**Kick-off: microprocessor prosthetic ankle foot**

People with a lower-leg amputation tell our clinics that a fixed ankle pushes them downhill, holds them back uphill and tires them when they stand. We will build a prosthetic foot whose ankle resistance is set by a microprocessor to suit slope, pace and standing. Plan for 1,500 a year.

**Use and loads**
- Wearers up to 125 kg. The whole weight may rest on the toes or on the heel alone.
- A hard step peaks at 190 N m about the ankle. Duty is three million steps.
- The foot softens heel strike and gives energy back at push-off.
- The ankle moves at least 5° toe-down and 2.5° toe-up. Resistance is set separately each way and changes within half a second.
- With an empty battery the ankle must still resist, so the wearer can walk home.

**Power and setting**
- 48 hours between charges, and a full charge within 8 hours. The wearer opens nothing to charge it.
- The clinician adjusts it without opening it.

**Environment**
- Outdoors, −15 to 50 °C, IP67.

**Fit**
- Top: the standard male pyramid for modular receivers. It has four flanks leaning 15°, 16.2 mm across at the top, on a dome of 28 mm radius. The receiver must tilt 7° each way for alignment.
- Bottom: a size 26 foot shell, with room for a sole 245 mm long and 70 mm wide.
- Floor to top of pyramid: 190 mm at most.
- Mass without the shell: 1.1 kg at most.
- One version serves left and right feet.

Processes, suppliers and the working principle of the ankle are open.

The designer's answer:

Directions: x runs toward the heel from the shin axis, z up from the floor.

**What a step asks of the ankle**

1. **Load cases.** 125 kg is 1,230 N. I place it on the toes 135 mm ahead of the shin axis, then on the heel 55 mm behind it. The third case is the 190 N m peak.

2. **Resist, don't drive.** A motor turning the ankle at only 1 rad/s against 190 N m needs 190 W, with a battery and reducer to match. The brief asks for resistance, so the wearer moves the ankle against oil and small motors only set the throttles.

**Holding 190 N m in a 27 mm bore**

3. **A piston with a rod on each face.** A rotary vane would have to seal straight edges and corners at high pressure; a piston needs only round seals. One 12 mm rod alone would displace 113 mm² × 3.3 mm = 0.37 ml on every full stroke, which a reservoir would have to swallow. Two equal rods keep the oil volume constant.

4. **Arm and pressure.** The rod pin lies on the shin axis and the ankle pin 21 mm ahead. Force is 190 N m / 0.021 m = 9.05 kN. The piston's area is 459 mm², so the pressure is 197 bar. The stroke is 2.2 mm up and 1.1 mm down, for 6° toe-down and 3° toe-up. The piston meets the cylinder roof and the cap at the ends.

5. **Pins.** The toe force at the peak is 190 / 0.114 = 1.67 kN, so the ankle pin carries 10.7 kN. Two PTFE-lined bushes, 10 mm bore and 9.6 mm effective length, see 5.35 kN / 96 mm² = 56 MPa of their rated 140. O-rings at both ends of each bush keep grease in and water out.

6. **Rod joint.** The rod eye's shank is a waisted bolt. It passes the lower rod and piston and screws into the upper rod, preloaded to 12 kN: 12 kN / 31 mm² = 385 MPa in the 6.3 mm waist. The clamped lower rod then shares each step's load swing with the thread.

**Two directions, two settings**

7. **Two one-way bypasses.** A single throttle would have to move at every reversal of the ankle. Each direction gets its own throttle and ball check valve, so a setting can stay put from step to step.

8. **Valve drives.** A spindle needs about 0.047 N m at 200 bar. The largest share is the 2 mm port's side load: 63 N × 0.15 × 2.5 mm = 0.024 N m. The 10 mm gearmotor gives 0.05 N m rated and 0.12 peak. A ball thrust bearing takes the oil's 390 N on the spindle. Lugs stop the spindle after 110° and give the encoder its zero. The 256:1 gearhead holds the setting without current. Both motors are to run together, as one after the other they would take 0.73 s from stop to stop. Two starting at once would draw 0.8 A and the cell gives 0.6, so the controller then holds each to 0.25 A, which still gives 0.12 × 0.25 / 0.4 = 0.075 N m. A turn asked for at a step's peak starts at once, as the motors can move the spindles even then and a wait would only add to the time.

9. **Temperature.** About 3 ml of oil × 0.0007/K × 35 K = 0.07 ml between 20 and −15 °C. An 8 mm sprung piston with 5 mm of travel holds 0.25 ml and is filled to 0.15, which also covers seepage. It sits between a throttle and its check valve, away from a step's pressure.

**Long leaves in a short foot**

10. **Crossed springs.** The toe leaf is bolted near the heel and the heel leaf near the front. A heel leaf clamped under the shin axis would have 55 mm free instead of 75 and, at equal thickness, give (55/75)³ = 0.4 times the deflection. The toe leaf is slotted so the carrier's web passes through it. Both leaves are symmetric, so one foot serves both sides.

11. **Carbon-epoxy leaves.** The 9.5 mm toe root sees 1,230 N × 137 mm / 457 mm³ = 370 MPa. The 5.4 mm heel root sees 1,230 × 75 / 189 = 490 MPa. The laminate bears about 1,400. Aluminium 7075 would be near yield at the heel on every step.

12. **Carrier.** One piece of 7075-T6 holds both pins and both leaves. Its top slopes away behind the pins, so the hydraulic body clears it by 1.65 mm at full toe-down.

**A dry storey above the oil**

13. **Split at a level seam.** The oil is below; valve motors, board and all of the cell but its foot are above. One central M8 bolt at 18 kN draws pyramid, upper housing and body together. The pyramid is also pressed into the dome, on two lands that take the moment.

14. **Charging and radio.** Outside contacts would corrode, and a socket needs a lid. A 25 mm coil sits behind 1.5 mm of plastic in the rear cover, with two magnets to hold a pad. The radio board stands behind the same cover. Mean current is an estimated 8 mA, of which the valve motors take 110 mA / 20 = 5.5, so 500 mAh lasts 62 hours.

**How the pieces are made at 1,500 a year**
- Carrier, hydraulic body, upper housing: milled from 7075-T6 and anodised. The carrier's pin bores are reamed in line. Cylinder cap: turned from the same alloy.
- Pins, piston, rod eye, pyramid and its bolt: stainless 420, turned and hardened; running and press fits are ground.
- Spindles, bore plugs, check cages, ball stops, couplings, pin screws, compensator piston and cap: turned stainless or brass. Their springs: coiled stainless wire.
- Valve plate: laser-cut stainless. Motor bracket: milled 6061-T6.
- Rear cover: moulded PC-ABS with 1° of draft and a slide each side.
- Gaskets: moulded silicone. Cell foam: die cut. Control board: four-layer FR4.

**Bought**
- Both leaves, bushes, O-rings, port plugs, thrust bearings, gearmotors, cell, coil, magnets, Hall stroke sensor, connectors, light pipes, small standard parts, and the screws other than pin screws and pyramid bolt.

**Leads**
- None crosses the ankle. Motor, cell and sensor leads have slack loops in the housing's rear window, and each kind has a different plug.

**Assembly**
1. Fit check valves, bore plugs, port plugs and compensator into the body.
2. Fit rod seals, piston, cap and rod eye, then the stroke magnet.
3. Fit spindles, valve plate, couplings, stroke sensor, and the bracket with its motors.
4. Fill with oil under vacuum and close the port.
5. Lay the seam gasket, stand the cell in its well, lower the housing with its pressed-in pyramid, tighten the central bolt.
6. Fit the board, plug in the leads, close the cover.
7. Press the bushes into the carrier, join it to the body with both pins, lock them.
8. Slide on and bolt the toe leaf, then the heel leaf.

Service: eight screws open the cover for board and coil. For the cell, the leads are then unplugged, the central bolt taken out and the housing lifted.

**Check against the brief**
The model doesn't yet have the changes called for below: it still has the 5.4 mm heel root, runs the valve motors one at a time, and lacks the controller's 91° limit and any strengthening that the carrier's fatigue sums or the structural type test may demand.
- 125 kg on toes or heel: bending is within the laminate's strength. The heel root is to be tested. Its plies see 1.5 × 4.27 kN / 210 mm² = 30 MPa in shear, and an estimated 50 under the web, of about 80. At twice the weight the 50 becomes 100, over that limit: missed. Before release the spring maker must thicken the root and then prove it at that load. By how much is to be worked out, as it also stiffens the heel and lowers the bolt's head toward the shell.
- 190 N m: 197 bar. To be tested; the carrier's pocket corners reach an estimated 250 MPa.
- Three million steps: to be tested. If all were hard, the toe load alone would swing the carrier's pocket corners ±125 MPa about 125, which uses up what bare 7075-T6 endures (125 / 160 + 125 / 570 = 1.0). The heel load pushes the rod pin the other way with half the force, which can widen the swing, and anodising lowers what the alloy endures. The corners' fatigue must be worked out with real step loads, and their 4 mm radius enlarged or the cheeks thickened if it falls short.
- Heel cushioning and energy return: to be tested.
- Range: met, 6° and 3° against 5° and 2.5°.
- Separate resistance each way: met, one throttle each.
- Change within 0.5 s: missed with one motor at a time, at 2 × 0.34 = 0.68 s under 200 bar. From soft to firm, both throttles together take an estimated 62 / 300 / (1 − 0.047 / 0.12) = 0.34 s even at 200 bar: met by calculation. From stop to stop, 110° at 300°/s is 0.37 s without load, and between the peaks of steps, against the seals' 0.019 N m, an estimated 0.37 / (1 − 0.019 / 0.12) = 0.44 s: met by calculation. At 200 bar all the way it would be 0.37 / (1 − 0.047 / 0.12) = 0.6 s, so asked for at a peak, that turn may miss the half second. The controller must therefore keep its working settings within 0.5 × 300 × (1 − 0.047 / 0.12) = 91° of each other; soft and firm are 62° apart. To be tested in the cold, and under pressure, where rated torque has only 6% in hand.
- Empty battery: the valves are parked and the gearheads hold them there; to be tested under vibration.
- 48 hours: met by calculation, 62 hours; in the cold, to be tested.
- Charge within 8 hours: 5.5 hours estimated, to be tested. It charges only from 5 to 45 °C.
- Nothing opened to charge or adjust: met, by coil and radio.
- IP67: to be tested.
- −15 to 50 °C: compensator volume suffices; damping in cold oil to be tested.
- Pyramid: met, flanks and dome as given. The 7° tilt is to be tested in a receiver.
- Height: met, 172 mm of 190. Sole: met, 220 × 62 mm in 245 × 70.
- Mass: met as drawn, 1.0 kg of 1.1.
- Left and right: met.
- Also open: the seam stays shut to an estimated 120 N m sideways, against 280 fore and aft. The structural type test for prosthetic feet has not been worked through. A foot that breaks throws its wearer, so the test must be worked through and passed for 125 kg before anyone walks on this one, and any piece that falls short made stronger, at some cost in mass.

design.py (build123d, millimetres) builds the pieces and their assembly, and ends with product, the parts list, where each made piece names the folder of its shop programs. Its other words: bodies: what moves as one, the first standing still; joins: how the copies of a body hold; joints: a tree, each at 0 in the pose drawn; holds_by: the pair that keeps a setting, or hand, or load; stops: copies that meet at the end of a range; loops: pins that close a linkage; springs: their two ends; cables: drawn only; order: each copy with the way it comes from, and how far; show: about six seconds of the product at work; carries: the load of its use; yearly: how many are made in a year; spec: the ratings, loads, sizes and flows of such a product; turn: leaves its place by turning; drives: what moves each axis; tools: tool points with their payload. Part 1 of 3:

FILE: design.py
"""The wearer rocks the shin about the ankle pin. That strokes a double-rod piston, whose oil crosses through one of two
one-way bypasses; a gearmotor sets the throttle in each. +x is toward the heel.
The carrier and the springs have their origin on the floor under the shin axis, the shin's pieces in the middle of the seam."""

import functools
import math

from build123d import *


# ---- Skeleton
BUILD_HEIGHT, SEAM_HEIGHT, PIN_HEIGHT = 172, 107, 53
ARM = 21  # from the ankle pin back to the rod pin, which lies on the shin axis
PLANTAR, DORSI = 6, 3  # degrees, toe down and toe up
PF_STROKE, DF_STROKE = (round(ARM * math.sin(math.radians(a)), 2) for a in (PLANTAR, DORSI))
PIN_Z, TOP_Z = PIN_HEIGHT - SEAM_HEIGHT, BUILD_HEIGHT - SEAM_HEIGHT
LEAD = 0.3  # lead-in chamfer
POINT = math.tan(math.radians(20))  # depth of a 140 degree drill point over its radius
SEAL_LEAD = 30  # degrees off the axis: the cones that lead a ring into its bore
PITCH = {1.6: 0.35, 2: 0.4, 2.5: 0.45, 3: 0.5, 4: 0.7, 5: 0.8, 8: 1.25, 10: 1.5}

# ---- Springs: carbon-epoxy laminate, graded for the wearer's weight. This shop lays up no laminate, so they come moulded and trimmed.
# Twice the wearer's weight bends the toe to 750 MPa and the heel to 1000, of the 1400 that such a laminate bears.
SEAT_Z, SEAT_SLOPE, TOE_ROOT_T = 40.8, 4.7, 9.5  # the toe spring's seat under the carrier, at the shin axis
TOE_TOP = [(-29, 33.7), (-54, 24.6), (-85, 12.1), (-101, 7.2), (-117, 4), (-133, 2.6), (-164, 4.4)]
TOE_UNDER = [(-9, 28.9), (-29, 25.3), (-54, 17.7), (-85, 7), (-101, 3.1), (-117, 0.8), (-133, 0), (-164, 2)]
TOE_ROOT_X, TOE_TOP_BEND_X, TOE_UNDER_BEND_X = 63, 2, 25  # straight between the root and these
TOE_LAY = 10  # degrees: the chord, square to which the edges are cut
TOE_PLAN = [(63, 17, 7), (-4, 21.6, 300), (-112, 31.7, 100), (-158, 26, 5), (-158, 15.3, 5), (-110, 5.5, 120), (17, 5.5, 5.2)]
TOE_BOLT_X, TOE_BOLT_D, TOE_BOLT_L, TOE_HOLE_D, TOE_WASHER_T = 44.5, 10, 25, 10.5, 2
HEEL_SEAT_Z, HEEL_ROOT_T, HEEL_ROOT_X, HEEL_BEND_X = 15, 5.4, -55, -10
HEEL_TOP = [(17, 12.4), (33, 8), (50, 2.8), (61, 2)]
HEEL_UNDER = [(17, 8), (33, 4.5), (50, 0.4), (61, 0.2)]
HEEL_PLAN = [(58.5, 18, 8), (20, 20, 100), (-53.3, 19, 4)]
HEEL_BOLT_X, HEEL_BOLT_D, HEEL_BOLT_L, HEEL_HEAD, HEEL_TAP = -41.5, 8, 18, (15, 3), 14.5  # tightened to 12 kN; twice the wearer's weight pries on it with 8.5
HEEL_SHOULDER, HEEL_HEAD_FILLET, HEEL_HOLE_D = (10, 4.5), 0.4, 10.2  # the shoulder locates the leaf, and joins the head to the shank well outside its socket

# ---- Carrier
CHEEK_Y, WEB_Y, SHOE_Y = 20.5, 5, 18  # half widths: over the cheeks, the web, the heel spring's shoe
DECK_Z, DECK_KNEE_X, DECK_SLOPE, TAIL_X = 63, 2, 6.6, 57.5  # the top face is level over both pins, and falls from the knee toward the tail
PROW, PROW_SLOPE = (-31, 53.5), 52  # a point of the slanted front, and its angle
NOSE_R, BROW_R, NOSE_BLEND, LEDGE_BLEND = 7, 14, 3, 3
DECK_ROUND, WEB_ROUND, LEDGE_ROUND, ROUNDER_D = 1.5, 1.5, 2, 8
LEDGE_ROUND_X, PROW_ROUND_Z, WEB_ROUND_Z = 29, 41, (26, 36)  # the rounds end where the corner rounder would meet the head or the shoe
HEAD_PLAN = [(TAIL_X + 0.5, 16.8, 7), (12, CHEEK_Y, 60), (-45, CHEEK_Y, 0)]  # in the deck's plane
CHEEK_CENTRE, CHEEK_R = (-19, 50.3), 12  # the cheeks' fronts are bevelled at 45 degrees outside this circle
LEDGE_DROP, PLATFORM = 6, [(19, 30, 0), (24, 11.5, 8), (52, 8.5, 6)]
WEB_FOOT_X, WEB_R, LIP_X, LIP_FRONT_X, LIP_Z = -17, 6, -53.5, -59, 9.8
WEB_WINDOW, WEB_WINDOW_D = (-23.5, 30), 10
SHOE_TOP_Z, SHOE_KNEE_X, SHOE_TIP_Z, SHOE_R = 20.5, -35, 16.3, 4
SHOE_BLEND, SHOE_BLEND_X = 5, -31  # from there back, over the heel spring's fulcrum, the shoe flares into the web and spreads its load across the leaf
FORK_Y, FORK_X, FORK_STEP_X, FORK_Z, FORK_R, FORK_BLEND = (10.2, 8), (-32, 11), (-12, -8.5), 42.6, 4, 2  # the pocket steps in from the lug to the rod eye, so that each pin is borne close by
ACCESS_D = 4.5  # drains the pocket and lets a key reach the rod pin's set screw

# ---- Pins
# A step's peak loads the ankle pin with 10.7 kN and the rod pin with 9. The bushes bear 56 MPa at most, of the 140 that a woven liner is rated for
PIN_D, PIN_PLAY, PIN_TAP, PIN_CHAMFER = 10, 0.02, 9.5, 0.5
BUSH_D, BUSH_L, BUSH_GRIP, BUSH_PLAY, BUSH_CHAMFER = 12, (10, 12), 0.03, 0.03, 0.2  # plain bushes in the sizes of ISO 3547, for ankle pin and rod pin
BUSH_SINK, OUTER_CORD, INNER_CORD = 1.4, 1.2, 1.5  # rings keep the grease in and the water out: one in the bore outside each bush, and one round its inner end, against lug or eye
THRUST_T, END_PLAY = 0.5, 0.1
PIN_END_Y = CHEEK_Y + THRUST_T + END_PLAY
PIN_SCREW_M, PIN_SCREW_L, PIN_HEAD_D, PIN_HEAD_RIM, PIN_HEAD_H, PIN_HEAD_FLAT = 5, 8, 14, 1.6, 2.9, 9
LOBE_OUT, LOBE_IN, LOBE_R, LOBE_DEPTH = 5.6, 4.05, 0.55, 1.8  # ISO 10664 no. 30
BOLT_LOBE_OUT, BOLT_LOBE_DEPTH = 6.75, 2.6  # no. 40, in the heel bolt and the pyramid bolt
LOCK_M, LOCK_L, LOCK_RISE = 4, 4, 8  # a set screw locks each pin, from the front of the lug and from under the eye; it bears on the plain round, as a flat would notch the pin where it bends most

# ---- Hydraulic body
UNDER_Z, BACK_X, BEVEL_X, BEVEL_H = -40, 35, 27, 2
FLANK_ANGLE, SIDE_ANGLE = 117, 78  # directions in which the rib's flanks and the sides face
# z; distance of the front, the flanks and the sides from the axis; radii of the front corners, the waist and the back corners
BODY_ROWS = [(-64, 31.3, 21.6, 19.7, 3.5, 19.4, 8), (-41, 28.1, 20.1, 19.7, 3.5, 19.4, 8), (0, 22.3, 22.3, 22.3, 22, 22, 10)]
LUG_Y, LUG_R, LUG_BACK_X, LUG_BLEND, LUG_LEAD = 9, 9.2, -9, 2, 0.5  # a chamfer leads its round end in between the bushes' rings
SCALE_X, SCALE_Z, SCALE_STEP, SCALE_TICKS, TICK_L, DOT_L, CROSS_ARM, ETCH_D, ETCH_DEPTH = -14, -33.7, 2, 4, 2.4, 0.3, (2.2, 5.4), 1, 0.2
FLOOR_Z, PILOT_PLAY = 2, 0.05  # the raised floor pilots the upper housing
BOSS_R, BOSS_FLAT_X, BOSS_Z = 9, -7.2, 20.5  # takes the pyramid bolt
SEAM_PADS_X, SEAM_RELIEF = (-12, 20), 0.1  # the housing bears only ahead of and behind these, so the pyramid bolt keeps the seam shut to 280 N m fore and aft and 120 sideways
GROOVE_W, GROOVE_DEPTH, GASKET_W, GASKET_H, SEAM_GROOVE = 1.5, 0.9, 0.9, 1.2, 1.9

# ---- Cylinder and piston
BORE, ROD_D, ROD_PLAY, RIM_PLAY, RIM_CROWN, PISTON_T = 27, 12, 0.2, 0.1, 0.1, 7
CAP_M, CAP_PITCH, CAP_THREAD_L, CAP_TAP, CAP_NECK_D, CAP_SEAT, CAP_SPIGOT, CAP_BOSS_D, CAP_H, CAP_PLAY = 30, 1, 5, 6.5, 28.6, 8, 12.4, 23, 14.5, 0.05
GALLERY_D, GALLERY_H = 27.8, 14.7  # the bore is wider than the piston's ring up to here, so the ring passes the lower ports untouched
CAP_WAY_D = CAP_M + 0.2  # the lug is hollowed so that the cap passes
CAP_GROOVE_D, CAP_GROOVE_Z, CAP_GROOVE_W, CAP_ROD_SEAL_Z = 25.3, 10.7, 2, 10.5
SPANNER_R, SPANNER_D, SPANNER_DEPTH = 11, 3, 4
ROD_GROOVE_D, ROD_GROOVE_W, BACKUP_T, PISTON_GROOVE_D, PISTON_GROOVE_W = 15.3, 2.6, 1.2, 22.6, 3.2  # a back-up ring on the dry side of each rod seal shuts the guide's gap
BACKUP_PLAY, SCARF_W, SCARF_ANGLE = 0.02, 0.2, 30
WIPER_D, WIPER_MOUTH_D, WIPER_Z, WIPER_T, WIPER_LIP_Z, WIPER_BITE = 16, 14.2, 1.8, 2.4, 1.2, 0.3
PISTON_Z = UNDER_Z + CAP_H + DF_STROKE + PISTON_T / 2
ROOF_Z = PISTON_Z + PISTON_T / 2 + PF_STROKE
ROD_SEAL_Z, ROD_ROOM_Z, ROD_L, UPPER_ROD_L, ROD_LEAD, STROKE_MAGNET_L = ROOF_Z + 4, 6, 21.5, 23.5, (0.3, 1), 10
KEY_AF, KEY_DEPTH, KEY_PILOT_D, KEY_PILOT_DEPTH = 5.05, 4, 5.2, 5.5  # holds the piston while the eye is tightened, then takes the magnet, whose pole stands clear of the steel and rises toward the sensor's level
# The eye's shank is a waisted bolt that passes the lower rod and the piston, and is screwed into the upper rod with 16 N m, to 12 kN.
# A step swings from 9 kN of pull to 4.5 of push. The clamped lower rod, which has no thread, takes three quarters of that; the thread sees +-39 MPa of the 54 that it endures
EYE_M, EYE_PITCH, EYE_SHANK, EYE_THREAD_L, EYE_R, EYE_Y = 8, 1, 35.5, 9, 10, 6.8
EYE_WAIST_D, EYE_WAIST_R, EYE_PILOT_L, EYE_FILLET, EYE_BLEND, EYE_SPOT_R = 6.3, 1.5, 2.5, 0.4, 4, 2.5
ROD_BORE, ROD_BORE_L, EYE_TAP, EYE_CORE_L = 8.1, 27.5, 37, 38.5
EYE_NECK = PISTON_Z - ROD_L - PIN_Z
SENSOR_D, SENSOR_X, SENSOR_Z, SENSOR_L = 4, 6.8, 6.5, 2.5  # its pocket is blind, so what the upper rod weeps stays out of the cell's room
CAP_LOCK_X, CAP_LOCK_M, CAP_LOCK_L = 8, 2.5, 6

VALVE_X, VALVE_Y, VALVE_SHUT, VALVE_OPEN = 20, 7, -80, 30
PORT_D, PLUG_D, PLUG_L, PLUG_SINK, PLUG_GRIP = 2, 3, 3.6, 0.5, 0.024
UPPER_PORT_Z, LOWER_PORT_Z, LOWER_PORT_RISE, PORT_END_X = -15.6, -30.7, 10, 9  # the lower ports climb from the back face to the cap's gallery
CROSS_X, CROSS_SEAT_Y, RISER_Y = 26.5, 11, 9.2
CROSS_Z = LOWER_PORT_Z + (BACK_X - CROSS_X) * math.tan(math.radians(LOWER_PORT_RISE))
FILL_Z, FILL_TURN, FILL_L, FILL_SEAT_D, FILL_M, FILL_TAP, FILL_WASHER_T = -33.7, 40, 4.6, 6.2, 3, 4.5, 0.5  # the filling port leaves the riser toward the rear corner
SPINDLE_D, SPINDLE_PLAY, SPINDLE_END_Z, SPINDLE_CUT, NOTCH_D, NOTCH_L = 5, 0.02, -17.6, 4, 1, 1.6
COLLAR_D, COLLAR_T, COLLAR_BORE, COLLAR_Z, RACE_D, RACE_H, RACE_T = 7, 1.2, 8.2, -2.8, 8, 3.5, 1  # a ball thrust bearing F3-8M takes the oil's push on the spindle, 390 N at most
STOP_LUG_W, STOP_LUG_R, STOP_LUG_FILLET, STOP_LUG_PLAY = 2, 4.4, 0.6, 0.1  # a lug on the collar ends the valve's travel both ways
STOP_LUG_ANGLE = 180 - (VALVE_SHUT + VALVE_OPEN) / 2
SPINDLE_GROOVE_D, SPINDLE_GROOVE_W, SPINDLE_SEAL_Z, STEM_D, STEM_Z, TANG_T, TANG_L = 3.4, 1.4, -3.5, 2.98, 5.6, 1.45, 2.2
CAGE_D, CAGE_GRIP, CAGE_L, CAGE_TOP_Z, CAGE_BORE, CAGE_SEAT_T, PLUG_LAND_D = 5.7, 0.03, 8, -18.3, 4.2, 1.2, 6  # the cage passes clear of the land on which the bore plug seals
BALL_D, BALL_LIFT, STOP_D, STOP_GRIP, STOP_T, STOP_NOSE_D = 3.5, 0.7, 4.7, 0.03, 1.2, 1.4
STOP_HOLES, STOP_HOLE_D, STOP_HOLE_R = 4, 0.8, 1.5
SPRING_D, SPRING_WIRE, SPRING_FREE, SPRING_COILS = 2.2, 0.15, 3.6, 5  # the ball lifts at 0.3 bar, and is wide open at 0.55
BORE_PLUG_M, BORE_PLUG_PITCH, BORE_PLUG_THREAD_L, BORE_PLUG_TAP, BORE_PLUG_CORE, BORE_PLUG_PLAY = 7, 0.5, 5, 5.8, 6.7, 0.05
BORE_PLUG_GROOVE_D, BORE_PLUG_SEAL_Z, BORE_PLUG_KEY_AF, BORE_PLUG_KEY_DEPTH, BORE_PLUG_PILOT = 4.4, 8.2, 3.05, 3, (3.1, 3.5)
PLUG_NOSE_D, PLUG_NOSE_L, PLUG_NOSE_BORE, PLUG_NOSE_DEPTH, PLUG_WINDOW = 5.2, 3.5, 4, 3, 1.8
BORE_PLUG_L = CAGE_TOP_Z - CAGE_L - UNDER_Z - PLUG_SINK
BALL_Z = CAGE_SEAT_T + math.sqrt(BALL_D**2 - PORT_D**2) / 2
SPRING_Z = BALL_Z + math.sqrt((BALL_D / 2) ** 2 - (SPRING_D / 2 - SPRING_WIRE) ** 2)
SPRING_L = CAGE_L - STOP_T - SPRING_Z

# ---- Compensator: a sprung piston keeps 2 to 5 bar between the plantarflexion throttle and its check valve, where no step's pressure comes.
# Its spring gives 9.5 N empty, 20 as filled and 26 full, against 2.5 N of friction in the ring, which is of 70 Shore and squeezed 14%.
# It holds 0.25 ml and is filled to 0.15; the oil takes 0.07 of that at -15 C and gives 0.06 at 50 C, and the rest makes up for what the rods carry out
COMP_X, COMP_D, COMP_ROOF_Z, COMP_STROKE, COMP_FILL = 28.5, 8, -19.5, 5, 3
COMP_PLAY, COMP_CROWN, COMP_CUP_D, COMP_GROOVE_D, COMP_SEAL_DROP = 0.05, 3, 6.7, 6.3, 1.6
COMP_SPRING_D, COMP_SPRING_WIRE, COMP_SPRING_FREE, COMP_SPRING_COILS = 6.4, 0.8, 15.8, 6
COMP_CAP_M, COMP_CAP_PITCH, COMP_CAP_Z, COMP_CAP_L, COMP_CAP_THREAD_L, COMP_CAP_TAP, COMP_NECK_D = 9, 0.5, -39, 5, 3, 4.8, 8.3
COMP_CAP_FLOOR, COMP_KEY_DEPTH, COMP_PILOT_DEPTH, VENT_D, VENT_T = 3.5, 2, 2.5, 4.5, 0.3  # a membrane over the breather passes air and keeps water out
COMP_L = COMP_ROOF_Z - COMP_STROKE - COMP_CAP_Z - COMP_CAP_L
COMP_SPRING_L = COMP_ROOF_Z - COMP_FILL - COMP_CROWN - COMP_CAP_Z - COMP_CAP_FLOOR
FEED_D, FEED_END_Z, FEED_RISER_Y, BREATHER_D = 1.5, -17.9, -2.8, 1.5  # the feed is drilled from under the cover's chin

# ---- Valve drives
PLATE_T, STEM_HOLE_D, BRACKET_H, BRACKET_FRONT_X, BRACKET_R = 1.5, 3.2, 8.3, 9.6, 5.3
BRACKET_SCREW_X, BRACKET_SCREW_M, BRACKET_SCREW_L, BRACKET_HOLE_D, BRACKET_TAP = 12, 2.5, 16, 2.7, 7
WIRE_SLOT_W, WIRE_SLOT_DEPTH, COUPLING_ROOM_D, COUPLING_ROOM_H = 4, 6.8, 7, 7.3
COUPLING_D, COUPLING_L, SLOT_W, SLOT_DEPTH = 6, 5, 1.5, 2  # 0.6 of end clearance keeps the spindle's thrust off the gearhead
MOTOR_D, MOTOR_L, NOSE_D, NOSE_PLAY, NOSE_L, SHAFT_D, SHAFT_L, SHAFT_FLAT_L = 10, 30.5, 4.5, 0.04, 1, 2.5, 4.6, 2.2
FACE_SCREW_M, FACE_SCREW_L, FACE_SCREW_R, FACE_HOLE_D, FACE_HEAD_ROOM, FACE_TAP = 1.6, 3, 3.75, 1.8, 3.3, 2.8
MOTOR_TURN = 50  # two face screws clock each motor, so that its lead leaves into the gap between them
MOTOR_Z = FLOOR_Z + PLATE_T + BRACKET_H

# ---- Upper housing
HOUSING_R, HOUSING_TOP_R, DOME_Z, DOME_R, CROWN_R, CROWN_Z = 22.3, 21.4, 46.5, 28, 10.7, 54.5
FLANGE_X, BLOCK_Z, BLOCK_SIDE = 30, 44.7, [(2.5, 21.2), (30, 20.8)]  # the block under the cover
FACET = [(8, 21.3, 0), (30, 18, 0), (30, 20.8, 7.5)]  # its lower corners
ROOM, ROOM_Z = [(26, 12.6, 6), (0, 14.5, 40), (-16, 13.2, 6)], 35
MOTOR_ROOM_W, MOTOR_ROOM_Z = 11.6, 43
WINDOW_Y, WINDOW_Z, WINDOW_R, WINDOW_DEPTH = 8, (4, 41), 3.2, 6
COVER_LOOP = [(13.8, 2.3, 3), (16.3, 8, 6), (16.3, 13.5, 3), (18.9, 17, 3), (18.9, 38.8, 2.5), (9.7, 38.8, 1.6), (9.7, 43.2, 2)]  # the gasket's line
POSTS, POST_D, POST_H = [(13.5, 31.5), (-12.3, 13.2)], 4.4, 2.5  # carry the board

PYRAMID_AF, FLANK_LEAN, NECK_R, PYRAMID_D, PYRAMID_NECK_D, PYRAMID_ROUND = 16.2, 15, 3, 19.4, 17.6, 2.2
BASE_SLOPE, BASE_ROUND, FLANK_FOOT = 22, 1.2, 0.6  # the base carries the dome's curve on, so a receiver rocks its 7 degrees over the rim
# The shank is pressed cold into the dome, on two lands that take a step's moment. The lower is smaller, so the shank drops in freely until both begin to grip
SHANK_L, SHANK_GRIP, SHANK_LAND, SHANK_STEP, SHANK_LEAD = 15, 0.03, 6, 0.2, 0.8
DOWEL_D, DOWEL_L, DOWEL_SEAT, DOWEL_Y, DOWEL_PLAY = 3, 12, 3, 7.5, 0.1  # clocks the flanks; it is 3 mm into its hole before the press starts
SEAT_FLOOR_Z = CROWN_Z - SHANK_L
BOLT_M, BOLT_L, BOLT_THREAD_L, BOLT_SHANK_D, BOLT_SHANK_L, BOLT_WAIST_D, BOLT_WAIST_R = 8, 55, 13, 8.5, 30, 6.8, 1.5  # tightened to 18 kN
BOLT_HEAD_D, BOLT_HEAD_RIM, BOLT_NECK_R, BOLT_SINK, BOLT_PLAY = 12.5, 2.4, 1, 0.1, 0.2  # the head's cone lies below its socket, and backs the flanks against the receiver's screws
BOLT_SEAL_Z, BOLT_SEAL_BORE, BOLT_GROOVE_D, BOLT_GROOVE_W, BOLT_GROOVE_R = 37, 8.6, 7, 1.6, 0.5  # the bolt carries its ring, which seals in the housing below the pyramid and comes out with it

# ---- Rear cover
COVER_X, COVER_EDGE, COVER_CORNER_R, COVER_CREASE_R, COVER_TOP_ROUND = 45, (3, 3.3), 3, 6, 1.5
# z; x and half width at the wing's edge; x and half width at the crease; half width of the back
COVER_ROWS = [(-21, 34, 11, 39.5, 8.8, 5.5), (-13, 29.5, 17.6, 39, 13.4, 8.5), (-8, 23, 20.5, 38, 16, 10.5), (0, 10.5, 23.6, 32.5, 20.8, 13.5),
              (10, 7.5, 25.2, 28, 24.4, 16), (24, 7.5, 25.7, 27, 25.2, 17.2), (49, 7.5, 24.6, 28, 24.1, 16.8)]
COVER_TOP_Z, COVER_CHIN, CHIN_ROUND = 47.1, [(35, -19.5), (COVER_X, -9.5)], 2
DRAFT, COVER_PLAY, COVER_WALL, COVER_RIB, ROOM_KNEE_X, ROOM_BACK_Y = 1, 0.1, 2.2, 0.9, 38.5, 15.8
CHIN_ROOM = [((11, -21, 2), 18.3), ((8.2, -8.4, 2), 12.5)]  # cores out the chin
# Pockets that core out the corners beside the gasket: each from its mouth to its floor at x
CORINGS = [([(16.2, 40, 0.5), (20.6, 40, 0.5), (20.6, 44.5, 0.5), (16.2, 44.5, 0.5)], 38, [(16.5, 40.3, 0.5), (17.8, 40.3, 0.5), (17.8, 44.2, 0.5), (16.5, 44.2, 0.5)]),
           ([(14, -1, 0.5), (17.7, -1, 0.5), (20.6, 7.4, 0.5), (17.2, 7.4, 0.5)], 36, [(14.3, -0.8, 0.5), (16.5, -0.8, 0.5), (18.4, 7.1, 0.5), (17.3, 7.1, 0.5)])]
SIDE_SCREW_X, SIDE_SCREW_Z, SIDE_SCREW_M, SIDE_SEAT_Y, SIDE_SEAT_D, SIDE_HOLE_D, SIDE_TAP = 12.5, (9, 41), 2.5, 22.8, 6, 2.9, 4.8
BACK_SCREWS, BACK_SCREW_M, BACK_SEAT_X, BACK_SEAT_D, BACK_HOLE_D, BACK_TAP = [(13, 41.8), (18.9, 11)], 2, 32.5, 4.6, 2.4, 4.1
SMALL_SCREW_L = 6
LAMP_X, LAMP_Z, LAMP_D, LAMP_Y, LAMP_PLAY = 37, 35, 2.7, (17.6, 21.2), 0.2
COIL_D, COIL_T, COIL_Z, MAGNET_D, MAGNET_T, MAGNET_Z, RECESS = 25, 1.4, 22.5, 5, 2, (6.7, 38.3), 0.7

# ---- Electronics
CELL, CELL_R, CUSHION_T, PAD_T, FOAM_R, FOAM_FITTED = (6.6, 20, 36.5), 3, 3, 1, 2, 0.75
WELL, WELL_R = (CELL[0] + 2 * PAD_T * FOAM_FITTED, CELL[1] + 2), 3.2  # the cell stands in this pocket of the body, between foam at its faces and its ends
CELL_X, CELL_Z = BOSS_FLAT_X - WELL[0] / 2, ROOM_Z - CUSHION_T * FOAM_FITTED - CELL[2]
WELL_Z = CELL_Z - CUSHION_T * FOAM_FITTED
PLUG_BITE = 0.08
BOARD_T, BOARD_HOLE_D, BOARD_TAP = 1, 2.2, 5.6
BOARD_EDGE = [(14.4, 10, 1), (14.4, 16.5, 1), (16.8, 19, 1), (16.8, 36.8, 1), (11, 36.8, 0.8), (11, 35, 0.8)]
BOARD_X = FLANGE_X + POST_H
MOTOR_SOCKET_Y, CELL_SOCKET_Y, SENSOR_SOCKET_Y, COIL_SOCKET_Y, SOCKET_BACK = 5, 3.2, -4.2, 9.6, 0.6
SOCKET_PITCH, SOCKET_L, SOCKET_H, PLUG_IN, PLUG_OUT, WIRE_D = 1, 4.3, 2.9, 3, 2, 0.6  # JST SH, with 30 AWG wire


def sin(degrees):
    return math.sin(math.radians(degrees))


def cos(degrees):
    return math.cos(math.radians(degrees))


def tan(degrees):
    return math.tan(math.radians(degrees))


def outline(corners):
    """A flat face through corners (x, y) or (x, y, radius)."""
    points, turns = [Vector(c[0], c[1]) for c in corners], []
    for k, (p, c) in enumerate(zip(points, corners)):
        r = c[2] if len(c) > 2 else 0
        a, b = ((q - p).normalized() for q in (points[k - 1], points[(k + 1) % len(points)]))
        half = a.get_angle(b) / 2
        turns.append((p + a * (r / tan(half)), p + (a + b).normalized() * (r / sin(half) - r), p + b * (r / tan(half))) if r else (p,))
    edges = []
    for turn, following in zip(turns, turns[1:] + turns[:1]):
        if len(turn) > 1:
            edges.append(Edge.make_three_point_arc(*turn))
        edges.append(Edge.make_line(turn[-1], following[0]))
    face = Face(Wire(edges))
    return face if face.normal_at().Z > 0 else -face


def across_y(half):
    """Corners, and their mirror images on the other side of the x axis."""
    return half + [(c[0], -c[1], *c[2:]) for c in half[::-1]]


def across_x(half):
    return half + [(-c[0], *c[1:]) for c in half[::-1]]


def grown(face, by):
    face = Face(face.outer_wire().offset_2d(by))
    return face if face.normal_at().Z > 0 else -face


def band(line, width):
    """The strip of that width along the rim of a face."""
    return grown(line, width / 2) - grown(line, -width / 2)


def turned(profile):
    """A solid of revolution about z through corners (radius, z)."""
    return Solid.revolve(Plane.XZ * outline(profile), 360, Axis.Z)


def drilled(*steps, lead=0.0, point=True):
    """The tool that leaves a stepped hole, (diameter, depth) each, from z = 0 down; it starts 3 above the face."""
    profile = [(0, 3), (steps[0][0] / 2 + lead, 3)] + ([(steps[0][0] / 2 + lead, 0), (steps[0][0] / 2, -lead)] if lead else [])
    for (d, depth), (following, _) in zip(steps, [*steps[1:], (0, 0)]):
        profile += [(d / 2, -depth), (following / 2, -depth - point * POINT * (d - following) / 2)]
    return turned(profile)


def cone_l(wide, narrow):
    """The length of a seal's lead-in between two diameters."""
    return (wide - narrow) / 2 / tan(SEAL_LEAD)


def tap_drill_depth(m, depth, pitch=None):
    return round(depth + 2 * (pitch or PITCH[m]), 1)


def tapped(m, depth, pitch=None):
    """The tool that leaves a blind thread and its core hole."""
    core, deep = (m - (pitch or PITCH[m])) / 2, tap_drill_depth(m, depth, pitch)
    return turned([(0, 1), (m / 2, 1), (m / 2, -depth), (core, -depth), (core, -deep), (0, -deep - POINT * core)])


def facing(at, way):
    """The place of something at a point, with its z along way."""
    return Plane(at, z_dir=way).location


UP, DOWN, BACK = (0, 0, 1), (0, 0, -1), (1, 0, 0)
BASE = (Align.CENTER, Align.CENTER, Align.MIN)
SIDES = (1, -1)


# ================================================================ Foot
def seat_z(x):
    return SEAT_Z + x * tan(SEAT_SLOPE)


def deck_z(x):
    return DECK_Z - (x - DECK_KNEE_X) * tan(DECK_SLOPE)


def prow_x(z):
    return PROW[0] + (z - PROW[1]) / tan(PROW_SLOPE)


TOE_BOLT_WAY = Vector(sin(SEAT_SLOPE), 0, -cos(SEAT_SLOPE))
TOE_BOLT_SEAT = Vector(TOE_BOLT_X, 0, seat_z(TOE_BOLT_X))
TOE_BOLT_HOLE = Rot(0, TOE_LAY, 0) * facing(TOE_BOLT_SEAT, TOE_BOLT_WAY)


def toe_faces():
    """The toe spring's top and underside in side view, each from root to tip, turned so that the chord is level."""
    faces = []
    for drop, bend, rows in ((0, TOE_TOP_BEND_X, TOE_TOP), (TOE_ROOT_T / cos(SEAT_SLOPE), TOE_UNDER_BEND_X, TOE_UNDER)):
        root, knee = ((x, seat_z(x) - drop) for x in (TOE_ROOT_X, bend))
        faces.append(leaf_face(root, knee, rows, 7).rotate(Axis.Z, -TOE_LAY))
    return faces


def heel_faces():
    return [leaf_face((HEEL_ROOT_X, z), (HEEL_BEND_X, z), rows, 4) for z, rows in ((HEEL_SEAT_Z, HEEL_TOP), (HEEL_SEAT_Z - HEEL_ROOT_T, HEEL_UNDER))]


def leaf_face(root, knee, rows, lift):
    """Straight from root to knee, then a fair curve through rows whose tip turns up by lift degrees."""
    way = (Vector(knee) - Vector(root)).normalized()
    return Wire([Edge.make_line(root, knee), Edge.make_spline([Vector(p) for p in (knee, *rows)], [way, Vector(math.copysign(cos(lift), way.X), sin(lift))])])


def leaf_side(top, under):
    return Face(Wire([*top.edges(), *under.edges(), Edge.make_line(top @ 0, under @ 0), Edge.make_line(top @ 1, under @ 1)]))


def make_toe_spring():
    """It lies with its chord along x."""
    with BuildPart() as spring:
        extrude(Plane.XZ.offset(-40) * leaf_side(*toe_faces()), 80, dir=(0, -1, 0))
        extrude(outline(across_y(TOE_PLAN)), 60, mode=Mode.INTERSECT)
        with Locations(TOE_BOLT_HOLE):
            Cylinder(TOE_HOLE_D / 2, 3 * TOE_ROOT_T, mode=Mode.SUBTRACT)
    return spring.part


def make_heel_spring():
    with BuildPart() as spring:
        extrude(Plane.XZ.offset(-30) * leaf_side(*heel_faces()), 60, dir=(0, -1, 0))
        extrude(Pos(0, 0, -5) * outline(across_y(HEEL_PLAN)), 30, mode=Mode.INTERSECT)
        with Locations(facing((HEEL_BOLT_X, 0, HEEL_SEAT_Z - HEEL_ROOT_T), DOWN)):
            add(drilled((HEEL_HOLE_D, 2 * HEEL_ROOT_T), lead=HEEL_HEAD_FILLET), mode=Mode.SUBTRACT)
    return spring.part


def meeting(z0, slope):
    """Where the prow meets the line z = z0 + slope x."""
    x = (z0 - PROW[1] + PROW[0] * tan(PROW_SLOPE)) / (tan(PROW_SLOPE) - slope)
    return x, z0 + slope * x


NOSE, BROW = meeting(SEAT_Z, tan(SEAT_SLOPE)), meeting(DECK_Z, 0)
WEB_ROOT_X = WEB_FOOT_X + (seat_z(WEB_FOOT_X) - HEEL_SEAT_Z) / (tan(PROW_SLOPE) - tan(SEAT_SLOPE))
HEAD_SIDE = [(TAIL_X + 2, seat_z(TAIL_X + 2)), (TAIL_X + 2, deck_z(TAIL_X + 2)), (DECK_KNEE_X, DECK_Z), (*BROW, BROW_R), (*NOSE, NOSE_R)]
WEB_FOOT = [(LIP_FRONT_X, PROW[1] + (LIP_FRONT_X - PROW[0]) * tan(PROW_SLOPE), WEB_R), (LIP_FRONT_X, LIP_Z, 2), (LIP_X, LIP_Z), (LIP_X, HEEL_SEAT_Z),
            (WEB_FOOT_X, HEEL_SEAT_Z, WEB_R), (WEB_ROOT_X, seat_z(WEB_ROOT_X), WEB_R)]
WEB_SIDE = [*WEB_FOOT, (2 * WEB_R, seat_z(2 * WEB_R)), (2 * WEB_R, PIN_HEIGHT), (prow_x(PIN_HEIGHT), PIN_HEIGHT)]
SHOE_SIDE = [(LIP_X + 0.5, HEEL_SEAT_Z), (WEB_FOOT_X, HEEL_SEAT_Z, WEB_R), (WEB_FOOT_X + (SHOE_TOP_Z - HEEL_SEAT_Z) / tan(PROW_SLOPE), SHOE_TOP_Z),
             (SHOE_KNEE_X, SHOE_TOP_Z, 30), (LIP_X + 0.5, SHOE_TIP_Z)]
SHOE_PLAN = [(0, SHOE_Y), (LIP_X + 0.5, SHOE_Y, SHOE_R)]
DECK = Plane((0, 0, deck_z(0)), x_dir=(cos(DECK_SLOPE), 0, -sin(DECK_SLOPE)), z_dir=(sin(DECK_SLOPE), 0, cos(DECK_SLOPE)))
PIN_X = (-ARM, 0)
NOSE_CENTRE = Vector(NOSE) + Vector(cos((PROW_SLOPE + SEAT_SLOPE) / 2), sin((PROW_SLOPE + SEAT_SLOPE) / 2)) * (NOSE_R / sin((PROW_SLOPE - SEAT_SLOPE) / 2))
BLEND_END, BLEND_END_R = (NOSE_CENTRE.X + 2, seat_z(NOSE_CENTRE.X + 2)), 5  # the nose's blend runs out on a round, clear of the toe spring


def fork():
    (wide, narrow), (front, back), (step, stepped) = FORK_Y, FORK_X, FORK_STEP_X
    return outline(across_y([(front, wide, FORK_R), (step, wide, FORK_R), (stepped, narrow, 1), (back, narrow, FORK_R)]))


def head_plan():
    return outline(across_y(HEAD_PLAN))


def ledge_plan():
    """All that lies beside and behind the tail's platform."""
    return outline([(2 * TAIL_X, PLATFORM[0][1]), *across_y(PLATFORM), (2 * TAIL_X, -PLATFORM[0][1])])


def deck_plan():
    return (head_plan() - ledge_plan()).face()


def rounded_edges():
    """The edges that a corner rounder follows, each with the metal on its right: (path, the way that the face looks, radius)."""
    (tail_x, tail_y, tail_r), (x, y, _), _ = HEAD_PLAN
    ledge = across_y([(LEDGE_ROUND_X, y + (tail_y - y) * (LEDGE_ROUND_X - x) / (tail_x - x)), (tail_x, tail_y)])
    edges = [(DECK.offset(-LEDGE_DROP) * Wire(FilletPolyline(*ledge, radius=tail_r, mode=Mode.PRIVATE).edges()), DECK.z_dir, LEDGE_ROUND)]
    prow = [(prow_x(PROW_ROUND_Z), PROW_ROUND_Z), WEB_FOOT[0][:2], (LIP_FRONT_X, LIP_Z - 1)]
    back = [(WEB_FOOT_X + (z - HEEL_SEAT_Z) / tan(PROW_SLOPE), z) for z in WEB_ROUND_Z]
    for side in SIDES:
        flank, out = Plane.XZ.offset(-side * WEB_Y), Vector(0, side, 0)
        edges += [(Wire(Edge.make_line(*[(x, side * CHEEK_Y, DECK_Z) for x in (BROW[0], 4 * DECK_KNEE_X)[::side]])), Vector(UP), DECK_ROUND),
                  (flank * Wire(FilletPolyline(*prow[::side], radius=WEB_R, mode=Mode.PRIVATE).edges()), out, WEB_ROUND), (flank * Wire(Edge.make_line(*back[::side])), out, WEB_ROUND)]
    return edges


def rounding(path, up, r):
    """What the corner rounder takes off: its cut along the path, and its own shape at both ends."""
    pilot = ROUNDER_D / 2 - r
    corners = [(pilot + r, 0), (pilot + r, 1), (pilot - 1, 1), (pilot - 1, -r), (pilot, -r)]
    section = Face(Wire([*Wire.make_polygon(corners, close=False).edges(), Edge.make_three_point_arc(corners[-1], (pilot + r - r * cos(45), r * sin(45) - r), corners[0])]))
    ends = [Plane(path @ t + up.cross(path % t) * pilot, x_dir=(path % t).cross(up), z_dir=-(path % t)) for t in (0, 1)]
    return [Solid.sweep(ends[0] * section, path), *[Solid.revolve(end * section, 360, Axis(end.origin, up)) for end in ends]]


def nose_blend(side):
    """The fillet between the head's nose and one side of the web."""
    corners = [(NOSE_R + NOSE_BLEND, 0), (NOSE_R + NOSE_BLEND, -1), (NOSE_R - 1, -1), (NOSE_R - 1, NOSE_BLEND), (NOSE_R, NOSE_BLEND)]
    middle = (NOSE_R + NOSE_BLEND * (1 - cos(45)), NOSE_BLEND * (1 - sin(45)))
    section = Face(Wire([*Wire.make_polygon(corners, close=False).edges(), Edge.make_three_point_arc(corners[-1], middle, corners[0])]))
    with BuildPart() as blend:
        with Locations(facing((NOSE_CENTRE.X, side * WEB_Y, NOSE_CENTRE.Y), (0, side, 0))):
            add(Solid.revolve(Plane.XZ * section, 360, Axis.Z))
        extrude(Plane.XZ.offset(-CHEEK_Y) * outline([(prow_x(HEEL_SEAT_Z), HEEL_SEAT_Z), (BLEND_END[0], HEEL_SEAT_Z), BLEND_END, PROW]), 2 * CHEEK_Y, mode=Mode.INTERSECT)
        with Locations(Pos(BLEND_END[0], 0, BLEND_END[1]) * Rot(0, -SEAT_SLOPE, 0) * facing((0, 0, 0.05 - BLEND_END_R), (0, 1, 0))):
            Cylinder(BLEND_END_R, 2 * CHEEK_Y, mode=Mode.SUBTRACT)
    return blend.part


def shoe_blend(side):
    """The fillet between the top of the shoe and one side of the web; it runs out forward on a round."""
    corners = [(WEB_Y - 1, SHOE_TOP_Z - 1), (WEB_Y + 2 * SHOE_BLEND, SHOE_TOP_Z - 1), (WEB_Y + 2 * SHOE_BLEND, SHOE_TOP_Z), (WEB_Y, SHOE_TOP_Z, SHOE_BLEND),
               (WEB_Y, SHOE_TOP_Z + 2 * SHOE_BLEND), (WEB_Y - 1, SHOE_TOP_Z + 2 * SHOE_BLEND)]
    with BuildPart() as blend:
        extrude(Plane.YZ * outline([(side * y, *rest) for y, *rest in corners]), SHOE_BLEND_X, dir=BACK)
        extrude(Plane.XZ.offset(-SHOE_Y) * outline(WEB_SIDE), 2 * SHOE_Y, mode=Mode.INTERSECT)
        with Locations(facing((SHOE_BLEND_X, 0, SHOE_TOP_Z + BLEND_END_R - 0.05), (0, 1, 0))):
            Cylinder(BLEND_END_R, 2 * SHOE_Y, mode=Mode.SUBTRACT)
    return blend.part


@functools.cache
def carrier_head():
    """The cheeks and the tail as one block."""
    with BuildPart() as ledge:
        extrude(DECK.offset(-LEDGE_DROP) * ledge_plan(), 2 * LEDGE_DROP, dir=DECK.z_dir)
        fillet([e for e in ledge.faces().sort_by(Axis(DECK.origin, DECK.z_dir))[0].edges() if e.center().X < TAIL_X], LEDGE_BLEND)
    with BuildPart() as head:
        extrude(DECK * head_plan(), DECK_Z / 2, dir=-DECK.z_dir)
        add(ledge.part, mode=Mode.SUBTRACT)
        fillet(head.faces().sort_by(Axis(DECK.origin, DECK.z_dir))[-1].edges(), DECK_ROUND)
        extrude(Plane.XZ.offset(-CHEEK_Y - 1) * outline(HEAD_SIDE), 2 * CHEEK_Y + 2, dir=(0, -1, 0), mode=Mode.INTERSECT)
        for side in SIDES:
            bevel = outline([(CHEEK_R - 1, CHEEK_Y + 1), (2 * CHEEK_R, CHEEK_Y - CHEEK_R), (2 * CHEEK_R, CHEEK_Y + 1)])
            centre = Vector(CHEEK_CENTRE[0], 0, CHEEK_CENTRE[1])
            revolve(Plane(centre, x_dir=UP, z_dir=(-side, 0, 0)) * bevel, Axis(centre, (0, -1, 0)), 180, mode=Mode.SUBTRACT)
    return head.part


def make_carrier():
    cuts = [cut for edge in rounded_edges() for cut in rounding(*edge)]
    with BuildPart() as pocket:
        extrude(Pos(0, 0, FORK_Z) * fork(), DECK_Z)
        fillet(pocket.faces().sort_by(Axis.Z)[0].edges(), FORK_BLEND)
    with BuildPart() as carrier:
        add(carrier_head())
        extrude(Plane.XZ.offset(-WEB_Y) * outline(WEB_SIDE), 2 * WEB_Y)
        add(Solid.extrude(Plane.XZ.offset(-SHOE_Y - 1) * outline(SHOE_SIDE), (0, -2 * SHOE_Y - 2, 0)) & Solid.extrude(outline(across_y(SHOE_PLAN)), (0, 0, SEAT_Z)))
        for side in SIDES:
            add(nose_blend(side))
            add(shoe_blend(side))
        for cut in cuts:
            add(cut, mode=Mode.SUBTRACT)
        add(pocket.part, mode=Mode.SUBTRACT)
        with Locations(*[facing((x, side * CHEEK_Y, PIN_HEIGHT), (0, side, 0)) for x in PIN_X for side in SIDES]):
            add(drilled((BUSH_D, CHEEK_Y), lead=LEAD, point=False), mode=Mode.SUBTRACT)
        with Locations(*[facing((WEB_WINDOW[0], side * WEB_Y, WEB_WINDOW[1]), (0, side, 0)) for side in SIDES]):
            add(drilled((WEB_WINDOW_D, WEB_Y + 1), lead=LEAD, point=False), mode=Mode.SUBTRACT)
        with Locations((0, 0, FORK_Z)):
            add(drilled((ACCESS_D, FORK_Z)), mode=Mode.SUBTRACT)
        with Locations(facing(TOE_BOLT_SEAT, TOE_BOLT_WAY)):
            add(drilled((TOE_BOLT_D, TOE_BOLT_L)), mode=Mode.SUBTRACT)
        with Locations(facing((HEEL_BOLT_X, 0, HEEL_SEAT_Z), DOWN)):
            add(tapped(HEEL_BOLT_D, HEEL_TAP), mode=Mode.SUBTRACT)
    return carrier.part


def make_bush(length):
    """As pressed in; its origin is the outer end."""
    seat, bore = (BUSH_D + BUSH_GRIP) / 2, (PIN_D + BUSH_PLAY) / 2
    with BuildPart() as bush:
        Cylinder(seat, length, align=(Align.CENTER, Align.CENTER, Align.MAX))
        Hole(bore)
        chamfer(bush.edges().filter_by(GeomType.CIRCLE), BUSH_CHAMFER)
    return bush.part


def make_pin():
    with BuildPart() as pin:
        Cylinder((PIN_D - PIN_PLAY) / 2, 2 * PIN_END_Y)
        chamfer(pin.edges().filter_by(GeomType.CIRCLE), PIN_CHAMFER)
        with Locations(*[facing((0, 0, end * PIN_END_Y), (0, 0, end)) for end in SIDES]):
            add(tapped(PIN_SCREW_M, PIN_TAP), mode=Mode.SUBTRACT)
    return pin.part


def six_lobes():
    """Six lobes of LOBE_R, and the arcs that join them."""
    centre, inner = LOBE_OUT / 2 - LOBE_R, LOBE_IN / 2
    flute = (inner**2 + centre**2 - 2 * inner * centre * cos(30) - LOBE_R**2) / (2 * (LOBE_R - inner + centre * cos(30)))
    lobe, between = Vector(centre, 0), Vector(cos(30), sin(30)) * (inner + flute)
    meet = lobe + (between - lobe).normalized() * LOBE_R
    arcs = [((meet.X, -meet.Y), (LOBE_OUT / 2, 0), meet), (meet, Vector(cos(30), sin(30)) * inner, Vector(meet.X, -meet.Y).rotate(Axis.Z, 60))]
    return Face(Wire([Edge.make_three_point_arc(*arc).rotate(Axis.Z, 60 * k) for k in range(6) for arc in arcs]))


def thread_end(m, length, pitch=None):
    """A thread's profile from its shoulder at z = 0 down to its tip, with relief and chamfer."""
    pitch = pitch or PITCH[m]
    root = round(m / 2 - 0.65 * pitch, 2)
    return [(root, 0), (root, -1.5 * pitch), (m / 2, -1.5 * pitch), (m / 2, m / 2 - root - length), (root, -length), (0, -length)]


def neck(d, r, low, high):
    """What a round-nosed tool of radius r takes off a shank, down to diameter d between two places."""
    return turned([(d / 2, low, r), (d, low), (d, high), (d / 2, high, r)])


def make_pin_screw():
    with BuildPart() as screw:
        add(turned([(0, PIN_HEAD_H), (PIN_HEAD_FLAT / 2, PIN_HEAD_H), (PIN_HEAD_D / 2, PIN_HEAD_RIM), (PIN_HEAD_D / 2, 0), *thread_end(PIN_SCREW_M, PIN_SCREW_L)]))
        extrude(Pos(0, 0, PIN_HEAD_H) * six_lobes(), LOBE_DEPTH, dir=DOWN, mode=Mode.SUBTRACT)
    return screw.part


# ================================================================ Hydraulic unit
def body_section(row):
    """The front, two flanks, two sides and the back, with round corners."""
    z, front, flank, side, *radii = row
    faces = [(180, front), (FLANK_ANGLE, flank), (SIDE_ANGLE, side), (0, BACK_X)]
    corners = [((p * sin(b) - q * sin(a)) / sin(b - a), (q * cos(a) - p * cos(b)) / sin(b - a), r) for (a, p), (b, q), r in zip(faces, faces[1:], radii)]
    return Pos(0, 0, z) * outline(across_y(corners))


@functools.cache
def body_skin(more=0.0):
    return Solid.make_loft([body_section((z, *(v + more for v in row))).outer_wire() for z, *row in BODY_ROWS], ruled=True)


def scale_strokes(side):
    """The load-line scale on one flank: a cross, its dot and its ticks, each as the two ends of the graver's centre."""
    near, far = CROSS_ARM
    flat = [((SCALE_X, SCALE_Z + way * near), (SCALE_X, SCALE_Z + way * far)) for way in SIDES] + [((SCALE_X - near, SCALE_Z), (SCALE_X - far, SCALE_Z))]
    flat += [tuple((SCALE_X + k * SCALE_STEP, SCALE_Z + way * length / 2) for way in SIDES) for k, length in enumerate([DOT_L] + [TICK_L] * SCALE_TICKS)]

    def lifted(x, z):
        point, normal = max(body_skin().find_intersection_points(Axis((x, 0, z), (0, side, 0))), key=lambda hit: hit[0].Y * side)
        return point + normal * (ETCH_D / 2 - ETCH_DEPTH)

    return [(lifted(*a), lifted(*b)) for a, b in flat]


def stroke(a, b):
    r, length = ETCH_D / 2, (b - a).length
    rim = [Edge.make_three_point_arc((0, -r), (r * cos(45), -r * sin(45)), (r, 0)), Edge.make_line((r, 0), (r, length)),
           Edge.make_three_point_arc((r, length), (r * cos(45), length + r * sin(45)), (0, length + r)), Edge.make_line((0, length + r), (0, -r))]
    return Plane(a, x_dir=(b - a).cross(Vector(0, a.Y, 0)).cross(b - a), z_dir=b - a) * Solid.revolve(Plane.XZ * Face(Wire(rim)), 360, Axis.Z)


def room():
    return outline(across_y(ROOM))


def boss():
    flat = math.sqrt(BOSS_R**2 - BOSS_FLAT_X**2)
    return Face(Wire([Edge.make_three_point_arc((BOSS_FLAT_X, -flat), (BOSS_R, 0), (BOSS_FLAT_X, flat)), Edge.make_line((BOSS_FLAT_X, flat), (BOSS_FLAT_X, -flat))]))


VALVES = [(VALVE_X, side * VALVE_Y) for side in SIDES]  # dorsiflexion, plantarflexion
LOWER_PORT_WAY = Vector(cos(LOWER_PORT_RISE), 0, -sin(LOWER_PORT_RISE))
PLUG_SEAT, FEED_SEAT = PLUG_L + PLUG_SINK, PLUG_L + 2 * PLUG_SINK
FILL_WAY, LOCK_WAY = Vector(cos(FILL_TURN), sin(FILL_TURN), 0), Vector(-cos(LOCK_RISE), 0, sin(LOCK_RISE))
LOCK_MOUTH = Vector(-ARM, 0, PIN_Z) + LOCK_WAY * LUG_R
FILL_SEAT = Vector(CROSS_X, RISER_Y, FILL_Z) + FILL_WAY * FILL_L
FEED_MOUTH = Vector(BACK_X, 0, UPPER_PORT_Z)
FEED = FEED_MOUTH - Vector(*VALVES[1], FEED_END_Z)
FEED_RISER_Z = UPPER_PORT_Z - FEED.Z * (BACK_X - COMP_X) / FEED.X
COMP_CORE = COMP_CAP_M - COMP_CAP_PITCH
COMP_CONE_Z = COMP_CAP_Z + COMP_CAP_L - cone_l(COMP_CORE, COMP_D)
BACKED_GROOVE_W = ROD_GROOVE_W + BACKUP_T


def groove(r, d, z, w):
    """The corners of a ring groove of diameter d in a face of radius r, going up."""
    return [(r, z - w / 2), (d / 2, z - w / 2), (d / 2, z + w / 2), (r, z + w / 2)]

def well():
    return Pos(CELL_X, 0) * outline(across_y([(way * WELL[0] / 2, WELL[1] / 2, WELL_R) for way in SIDES]))


def stop_recess():
    """What a spindle's lug sweeps from shut to open, about the valve's axis."""
    with BuildSketch() as recess:
        SlotArc(Edge.make_circle(STOP_LUG_R + STOP_LUG_PLAY, start_angle=STOP_LUG_ANGLE + VALVE_SHUT, end_angle=STOP_LUG_ANGLE + VALVE_OPEN), STOP_LUG_W)
        for angle in (VALVE_SHUT, VALVE_OPEN):
            Rectangle(STOP_LUG_R + STOP_LUG_PLAY, STOP_LUG_W, STOP_LUG_ANGLE + angle, align=(Align.MIN, Align.CENTER))
        Circle(COLLAR_BORE / 2)
    return recess.sketch


def make_hydraulic_body():
    core, rod, mouth, gallery = CAP_M - CAP_PITCH, (ROD_D + ROD_PLAY) / 2, UNDER_Z + CAP_SEAT, UNDER_Z + GALLERY_H
    with BuildPart() as body:
        add(body_skin())
        # Underside, and the lug that the front rib runs into
        with BuildSketch(Plane.XZ) as under:
            Polygon((-2 * ARM, PIN_Z), (LUG_BACK_X, PIN_Z), (LUG_BACK_X, UNDER_Z), (BEVEL_X, UNDER_Z), (2 * BACK_X - BEVEL_X, UNDER_Z + 2 * BEVEL_H),
                    (2 * BACK_X - BEVEL_X, 2 * PIN_Z), (-2 * ARM, 2 * PIN_Z), align=None)
            with Locations((-ARM, PIN_Z)):
                Circle(LUG_R, mode=Mode.SUBTRACT)
        extrude(under.sketch, 2 * HOUSING_R, both=True, mode=Mode.SUBTRACT)
        for side in SIDES:
            beside = outline([(side * LUG_Y, UNDER_Z, LUG_BLEND), (side * 2 * ARM, UNDER_Z), (side * 2 * ARM, 2 * PIN_Z), (side * LUG_Y, 2 * PIN_Z)])
            extrude(Plane.YZ * beside, 2 * ARM, both=True, mode=Mode.SUBTRACT)
            lead_in = outline([(LUG_R - LUG_LEAD - 1, LUG_Y + 1), (LUG_R + 1, LUG_Y - LUG_LEAD - 1), (LUG_R + 1, LUG_Y + 1)])
            revolve(Plane((-ARM, 0, PIN_Z), x_dir=BACK, z_dir=(0, 0, side)) * lead_in, Axis((-ARM, 0, PIN_Z), (0, 1, 0)), 180, mode=Mode.SUBTRACT)
        # Top: the seam's relief, pilot, boss, gasket groove and the cell's well
        extrude(outline(across_y([(x, HOUSING_R + 1) for x in SEAM_PADS_X])) - grown(room(), -PILOT_PLAY), SEAM_RELIEF, dir=DOWN, mode=Mode.SUBTRACT)
        extrude(grown(room(), -PILOT_PLAY), FLOOR_Z)
        chamfer(body.faces().sort_by(Axis.Z)[-1].edges(), LEAD)
        extrude(boss(), BOSS_Z, dir=UP)
        chamfer(body.faces().sort_by(Axis.Z)[-1].edges(), LEAD)
        extrude(band(grown(room(), SEAM_GROOVE), GROOVE_W), GROOVE_DEPTH, dir=DOWN, mode=Mode.SUBTRACT)
        extrude(Pos(0, 0, WELL_Z) * well(), FLOOR_Z - WELL_Z, mode=Mode.SUBTRACT)
        # Cylinder: the cap's thread and seat, the gallery, the bore, the upper rod's guide and seal, and the bolt's thread above them
        add(turned([(0, 2 * PIN_Z), (CAP_WAY_D / 2, 2 * PIN_Z), (CAP_WAY_D / 2, UNDER_Z), (CAP_M / 2, UNDER_Z), (CAP_M / 2, UNDER_Z + CAP_TAP), (core / 2, UNDER_Z + CAP_TAP),
                    (core / 2, mouth), (GALLERY_D / 2, mouth + cone_l(core, GALLERY_D)), (GALLERY_D / 2, gallery), (BORE / 2, gallery + cone_l(GALLERY_D, BORE)), (BORE / 2, ROOF_Z),
                    (rod + LEAD, ROOF_Z), (rod, ROOF_Z + LEAD), *groove(rod, ROD_GROOVE_D, ROD_SEAL_Z + BACKUP_T / 2, BACKED_GROOVE_W),
                    (rod, ROD_ROOM_Z), (BOLT_M / 2, ROD_ROOM_Z), (BOLT_M / 2, BOSS_Z), (0, BOSS_Z)]), mode=Mode.SUBTRACT)
        with Locations(facing((SENSOR_X, 0, SENSOR_Z), BACK)):
            Cylinder(SENSOR_D / 2, BOSS_R, align=BASE, mode=Mode.SUBTRACT)
        # Each bypass: plug, check valve and throttle in one upright bore, with a port to each chamber
        for x, y in VALVES:
            extrude(Pos(x, y, COLLAR_Z) * stop_recess(), FLOOR_Z - COLLAR_Z, dir=UP, mode=Mode.SUBTRACT)
            with Locations((x, y, COLLAR_Z)):
                add(drilled((SPINDLE_D, -CAGE_TOP_Z + 1), lead=LEAD, point=False), mode=Mode.SUBTRACT)
            with Locations(facing((x, y, UNDER_Z), DOWN)):
                add(drilled((BORE_PLUG_M, BORE_PLUG_TAP), (BORE_PLUG_M - BORE_PLUG_PITCH, BORE_PLUG_CORE), (PLUG_LAND_D, CAGE_TOP_Z - CAGE_L - UNDER_Z), (CAGE_D, CAGE_TOP_Z - UNDER_Z), point=False), mode=Mode.SUBTRACT)
            with Locations(facing((x, y, UNDER_Z + BORE_PLUG_CORE), DOWN)):
                add(drilled((PLUG_LAND_D, 1), lead=(BORE_PLUG_M - BORE_PLUG_PITCH - PLUG_LAND_D) / 2, point=False), mode=Mode.SUBTRACT)
            with Locations(facing((BACK_X, y, UPPER_PORT_Z), BACK), facing((BACK_X, y, LOWER_PORT_Z), LOWER_PORT_WAY)):
                add(drilled((PLUG_D, PLUG_SEAT), (PORT_D, BACK_X - PORT_END_X)), mode=Mode.SUBTRACT)
            with Locations((BRACKET_SCREW_X, y, FLOOR_Z)):
                add(tapped(BRACKET_SCREW_M, BRACKET_TAP), mode=Mode.SUBTRACT)
        # The compensator's bore, and its feed from the plantarflexion bypass
        with Locations((COMP_X, 0, 0)):
            add(turned([(0, UNDER_Z - 1), (COMP_CAP_M / 2, UNDER_Z - 1), (COMP_CAP_M / 2, UNDER_Z + COMP_CAP_TAP), (COMP_CORE / 2, UNDER_Z + COMP_CAP_TAP), (COMP_CORE / 2, COMP_CONE_Z),
                        (COMP_D / 2, COMP_CAP_Z + COMP_CAP_L), (COMP_D / 2, COMP_ROOF_Z), (0, COMP_ROOF_Z)]), mode=Mode.SUBTRACT)
        with Locations(facing((COMP_X, FEED_RISER_Y, COMP_ROOF_Z), DOWN)):
            add(drilled((PORT_D, FEED_RISER_Z - COMP_ROOF_Z)), mode=Mode.SUBTRACT)
        with Locations(facing(FEED_MOUTH, FEED)):
            add(drilled((PLUG_D, FEED_SEAT), (FEED_D, FEED.length - FEED_D)), mode=Mode.SUBTRACT)
        # A drilling from each side meets the lower port, to flush it before the plugs go in; a riser joins one to the filling port
        with Locations(*[facing((CROSS_X, side * HOUSING_R, CROSS_Z), (0, side, 0)) for side in SIDES]):
            add(drilled((PLUG_D, HOUSING_R - CROSS_SEAT_Y), point=False), mode=Mode.SUBTRACT)
            add(drilled((PORT_D, HOUSING_R - VALVE_Y + PORT_D / 4)), mode=Mode.SUBTRACT)
        with Locations(facing((CROSS_X, RISER_Y, UNDER_Z), DOWN)):
            add(drilled((PLUG_D, PLUG_L + LEAD), (PORT_D, CROSS_Z - UNDER_Z)), mode=Mode.SUBTRACT)
        with Locations(facing(FILL_SEAT, FILL_WAY)):
            Cylinder(FILL_SEAT_D / 2, BACK_X, align=BASE, mode=Mode.SUBTRACT)
            add(drilled((FILL_M, FILL_TAP), (FILL_M - PITCH[FILL_M], tap_drill_depth(FILL_M, FILL_TAP)), point=False), mode=Mode.SUBTRACT)
        with Locations(facing((CAP_LOCK_X, HOUSING_R, FILL_Z), (0, 1, 0))):
            add(drilled((CAP_LOCK_M, HOUSING_R - CAP_LOCK_X)), mode=Mode.SUBTRACT)
        # Ankle pin and its set screw
        with Locations(*[facing((-ARM, side * LUG_Y, PIN_Z), (0, side, 0)) for side in SIDES]):
            add(drilled((PIN_D, LUG_Y + 1), lead=LEAD, point=False), mode=Mode.SUBTRACT)
        with Locations(facing(LOCK_MOUTH, LOCK_WAY)):
            add(drilled((LOCK_M, LUG_R)), mode=Mode.SUBTRACT)
        add([stroke(*ends) for side in SIDES for ends in scale_strokes(side)], mode=Mode.SUBTRACT)
    return body.part


CAP_ROOT, CAP_SPIGOT_D = CAP_NECK_D / 2, GALLERY_D - CAP_PLAY
CAP_CONE = [(d / 2, CAP_SEAT + cone_l(CAP_M - CAP_PITCH, d)) for d in (CAP_NECK_D, CAP_SPIGOT_D)]
CAP_OUTSIDE = [(CAP_M / 2, CAP_THREAD_L - CAP_M / 2 + CAP_ROOT), (CAP_ROOT, CAP_THREAD_L), *CAP_CONE,
               (CAP_SPIGOT_D / 2, CAP_SPIGOT - LEAD), (CAP_SPIGOT_D / 2 - LEAD, CAP_SPIGOT), (CAP_BOSS_D / 2, CAP_SPIGOT), (CAP_BOSS_D / 2, CAP_H)]
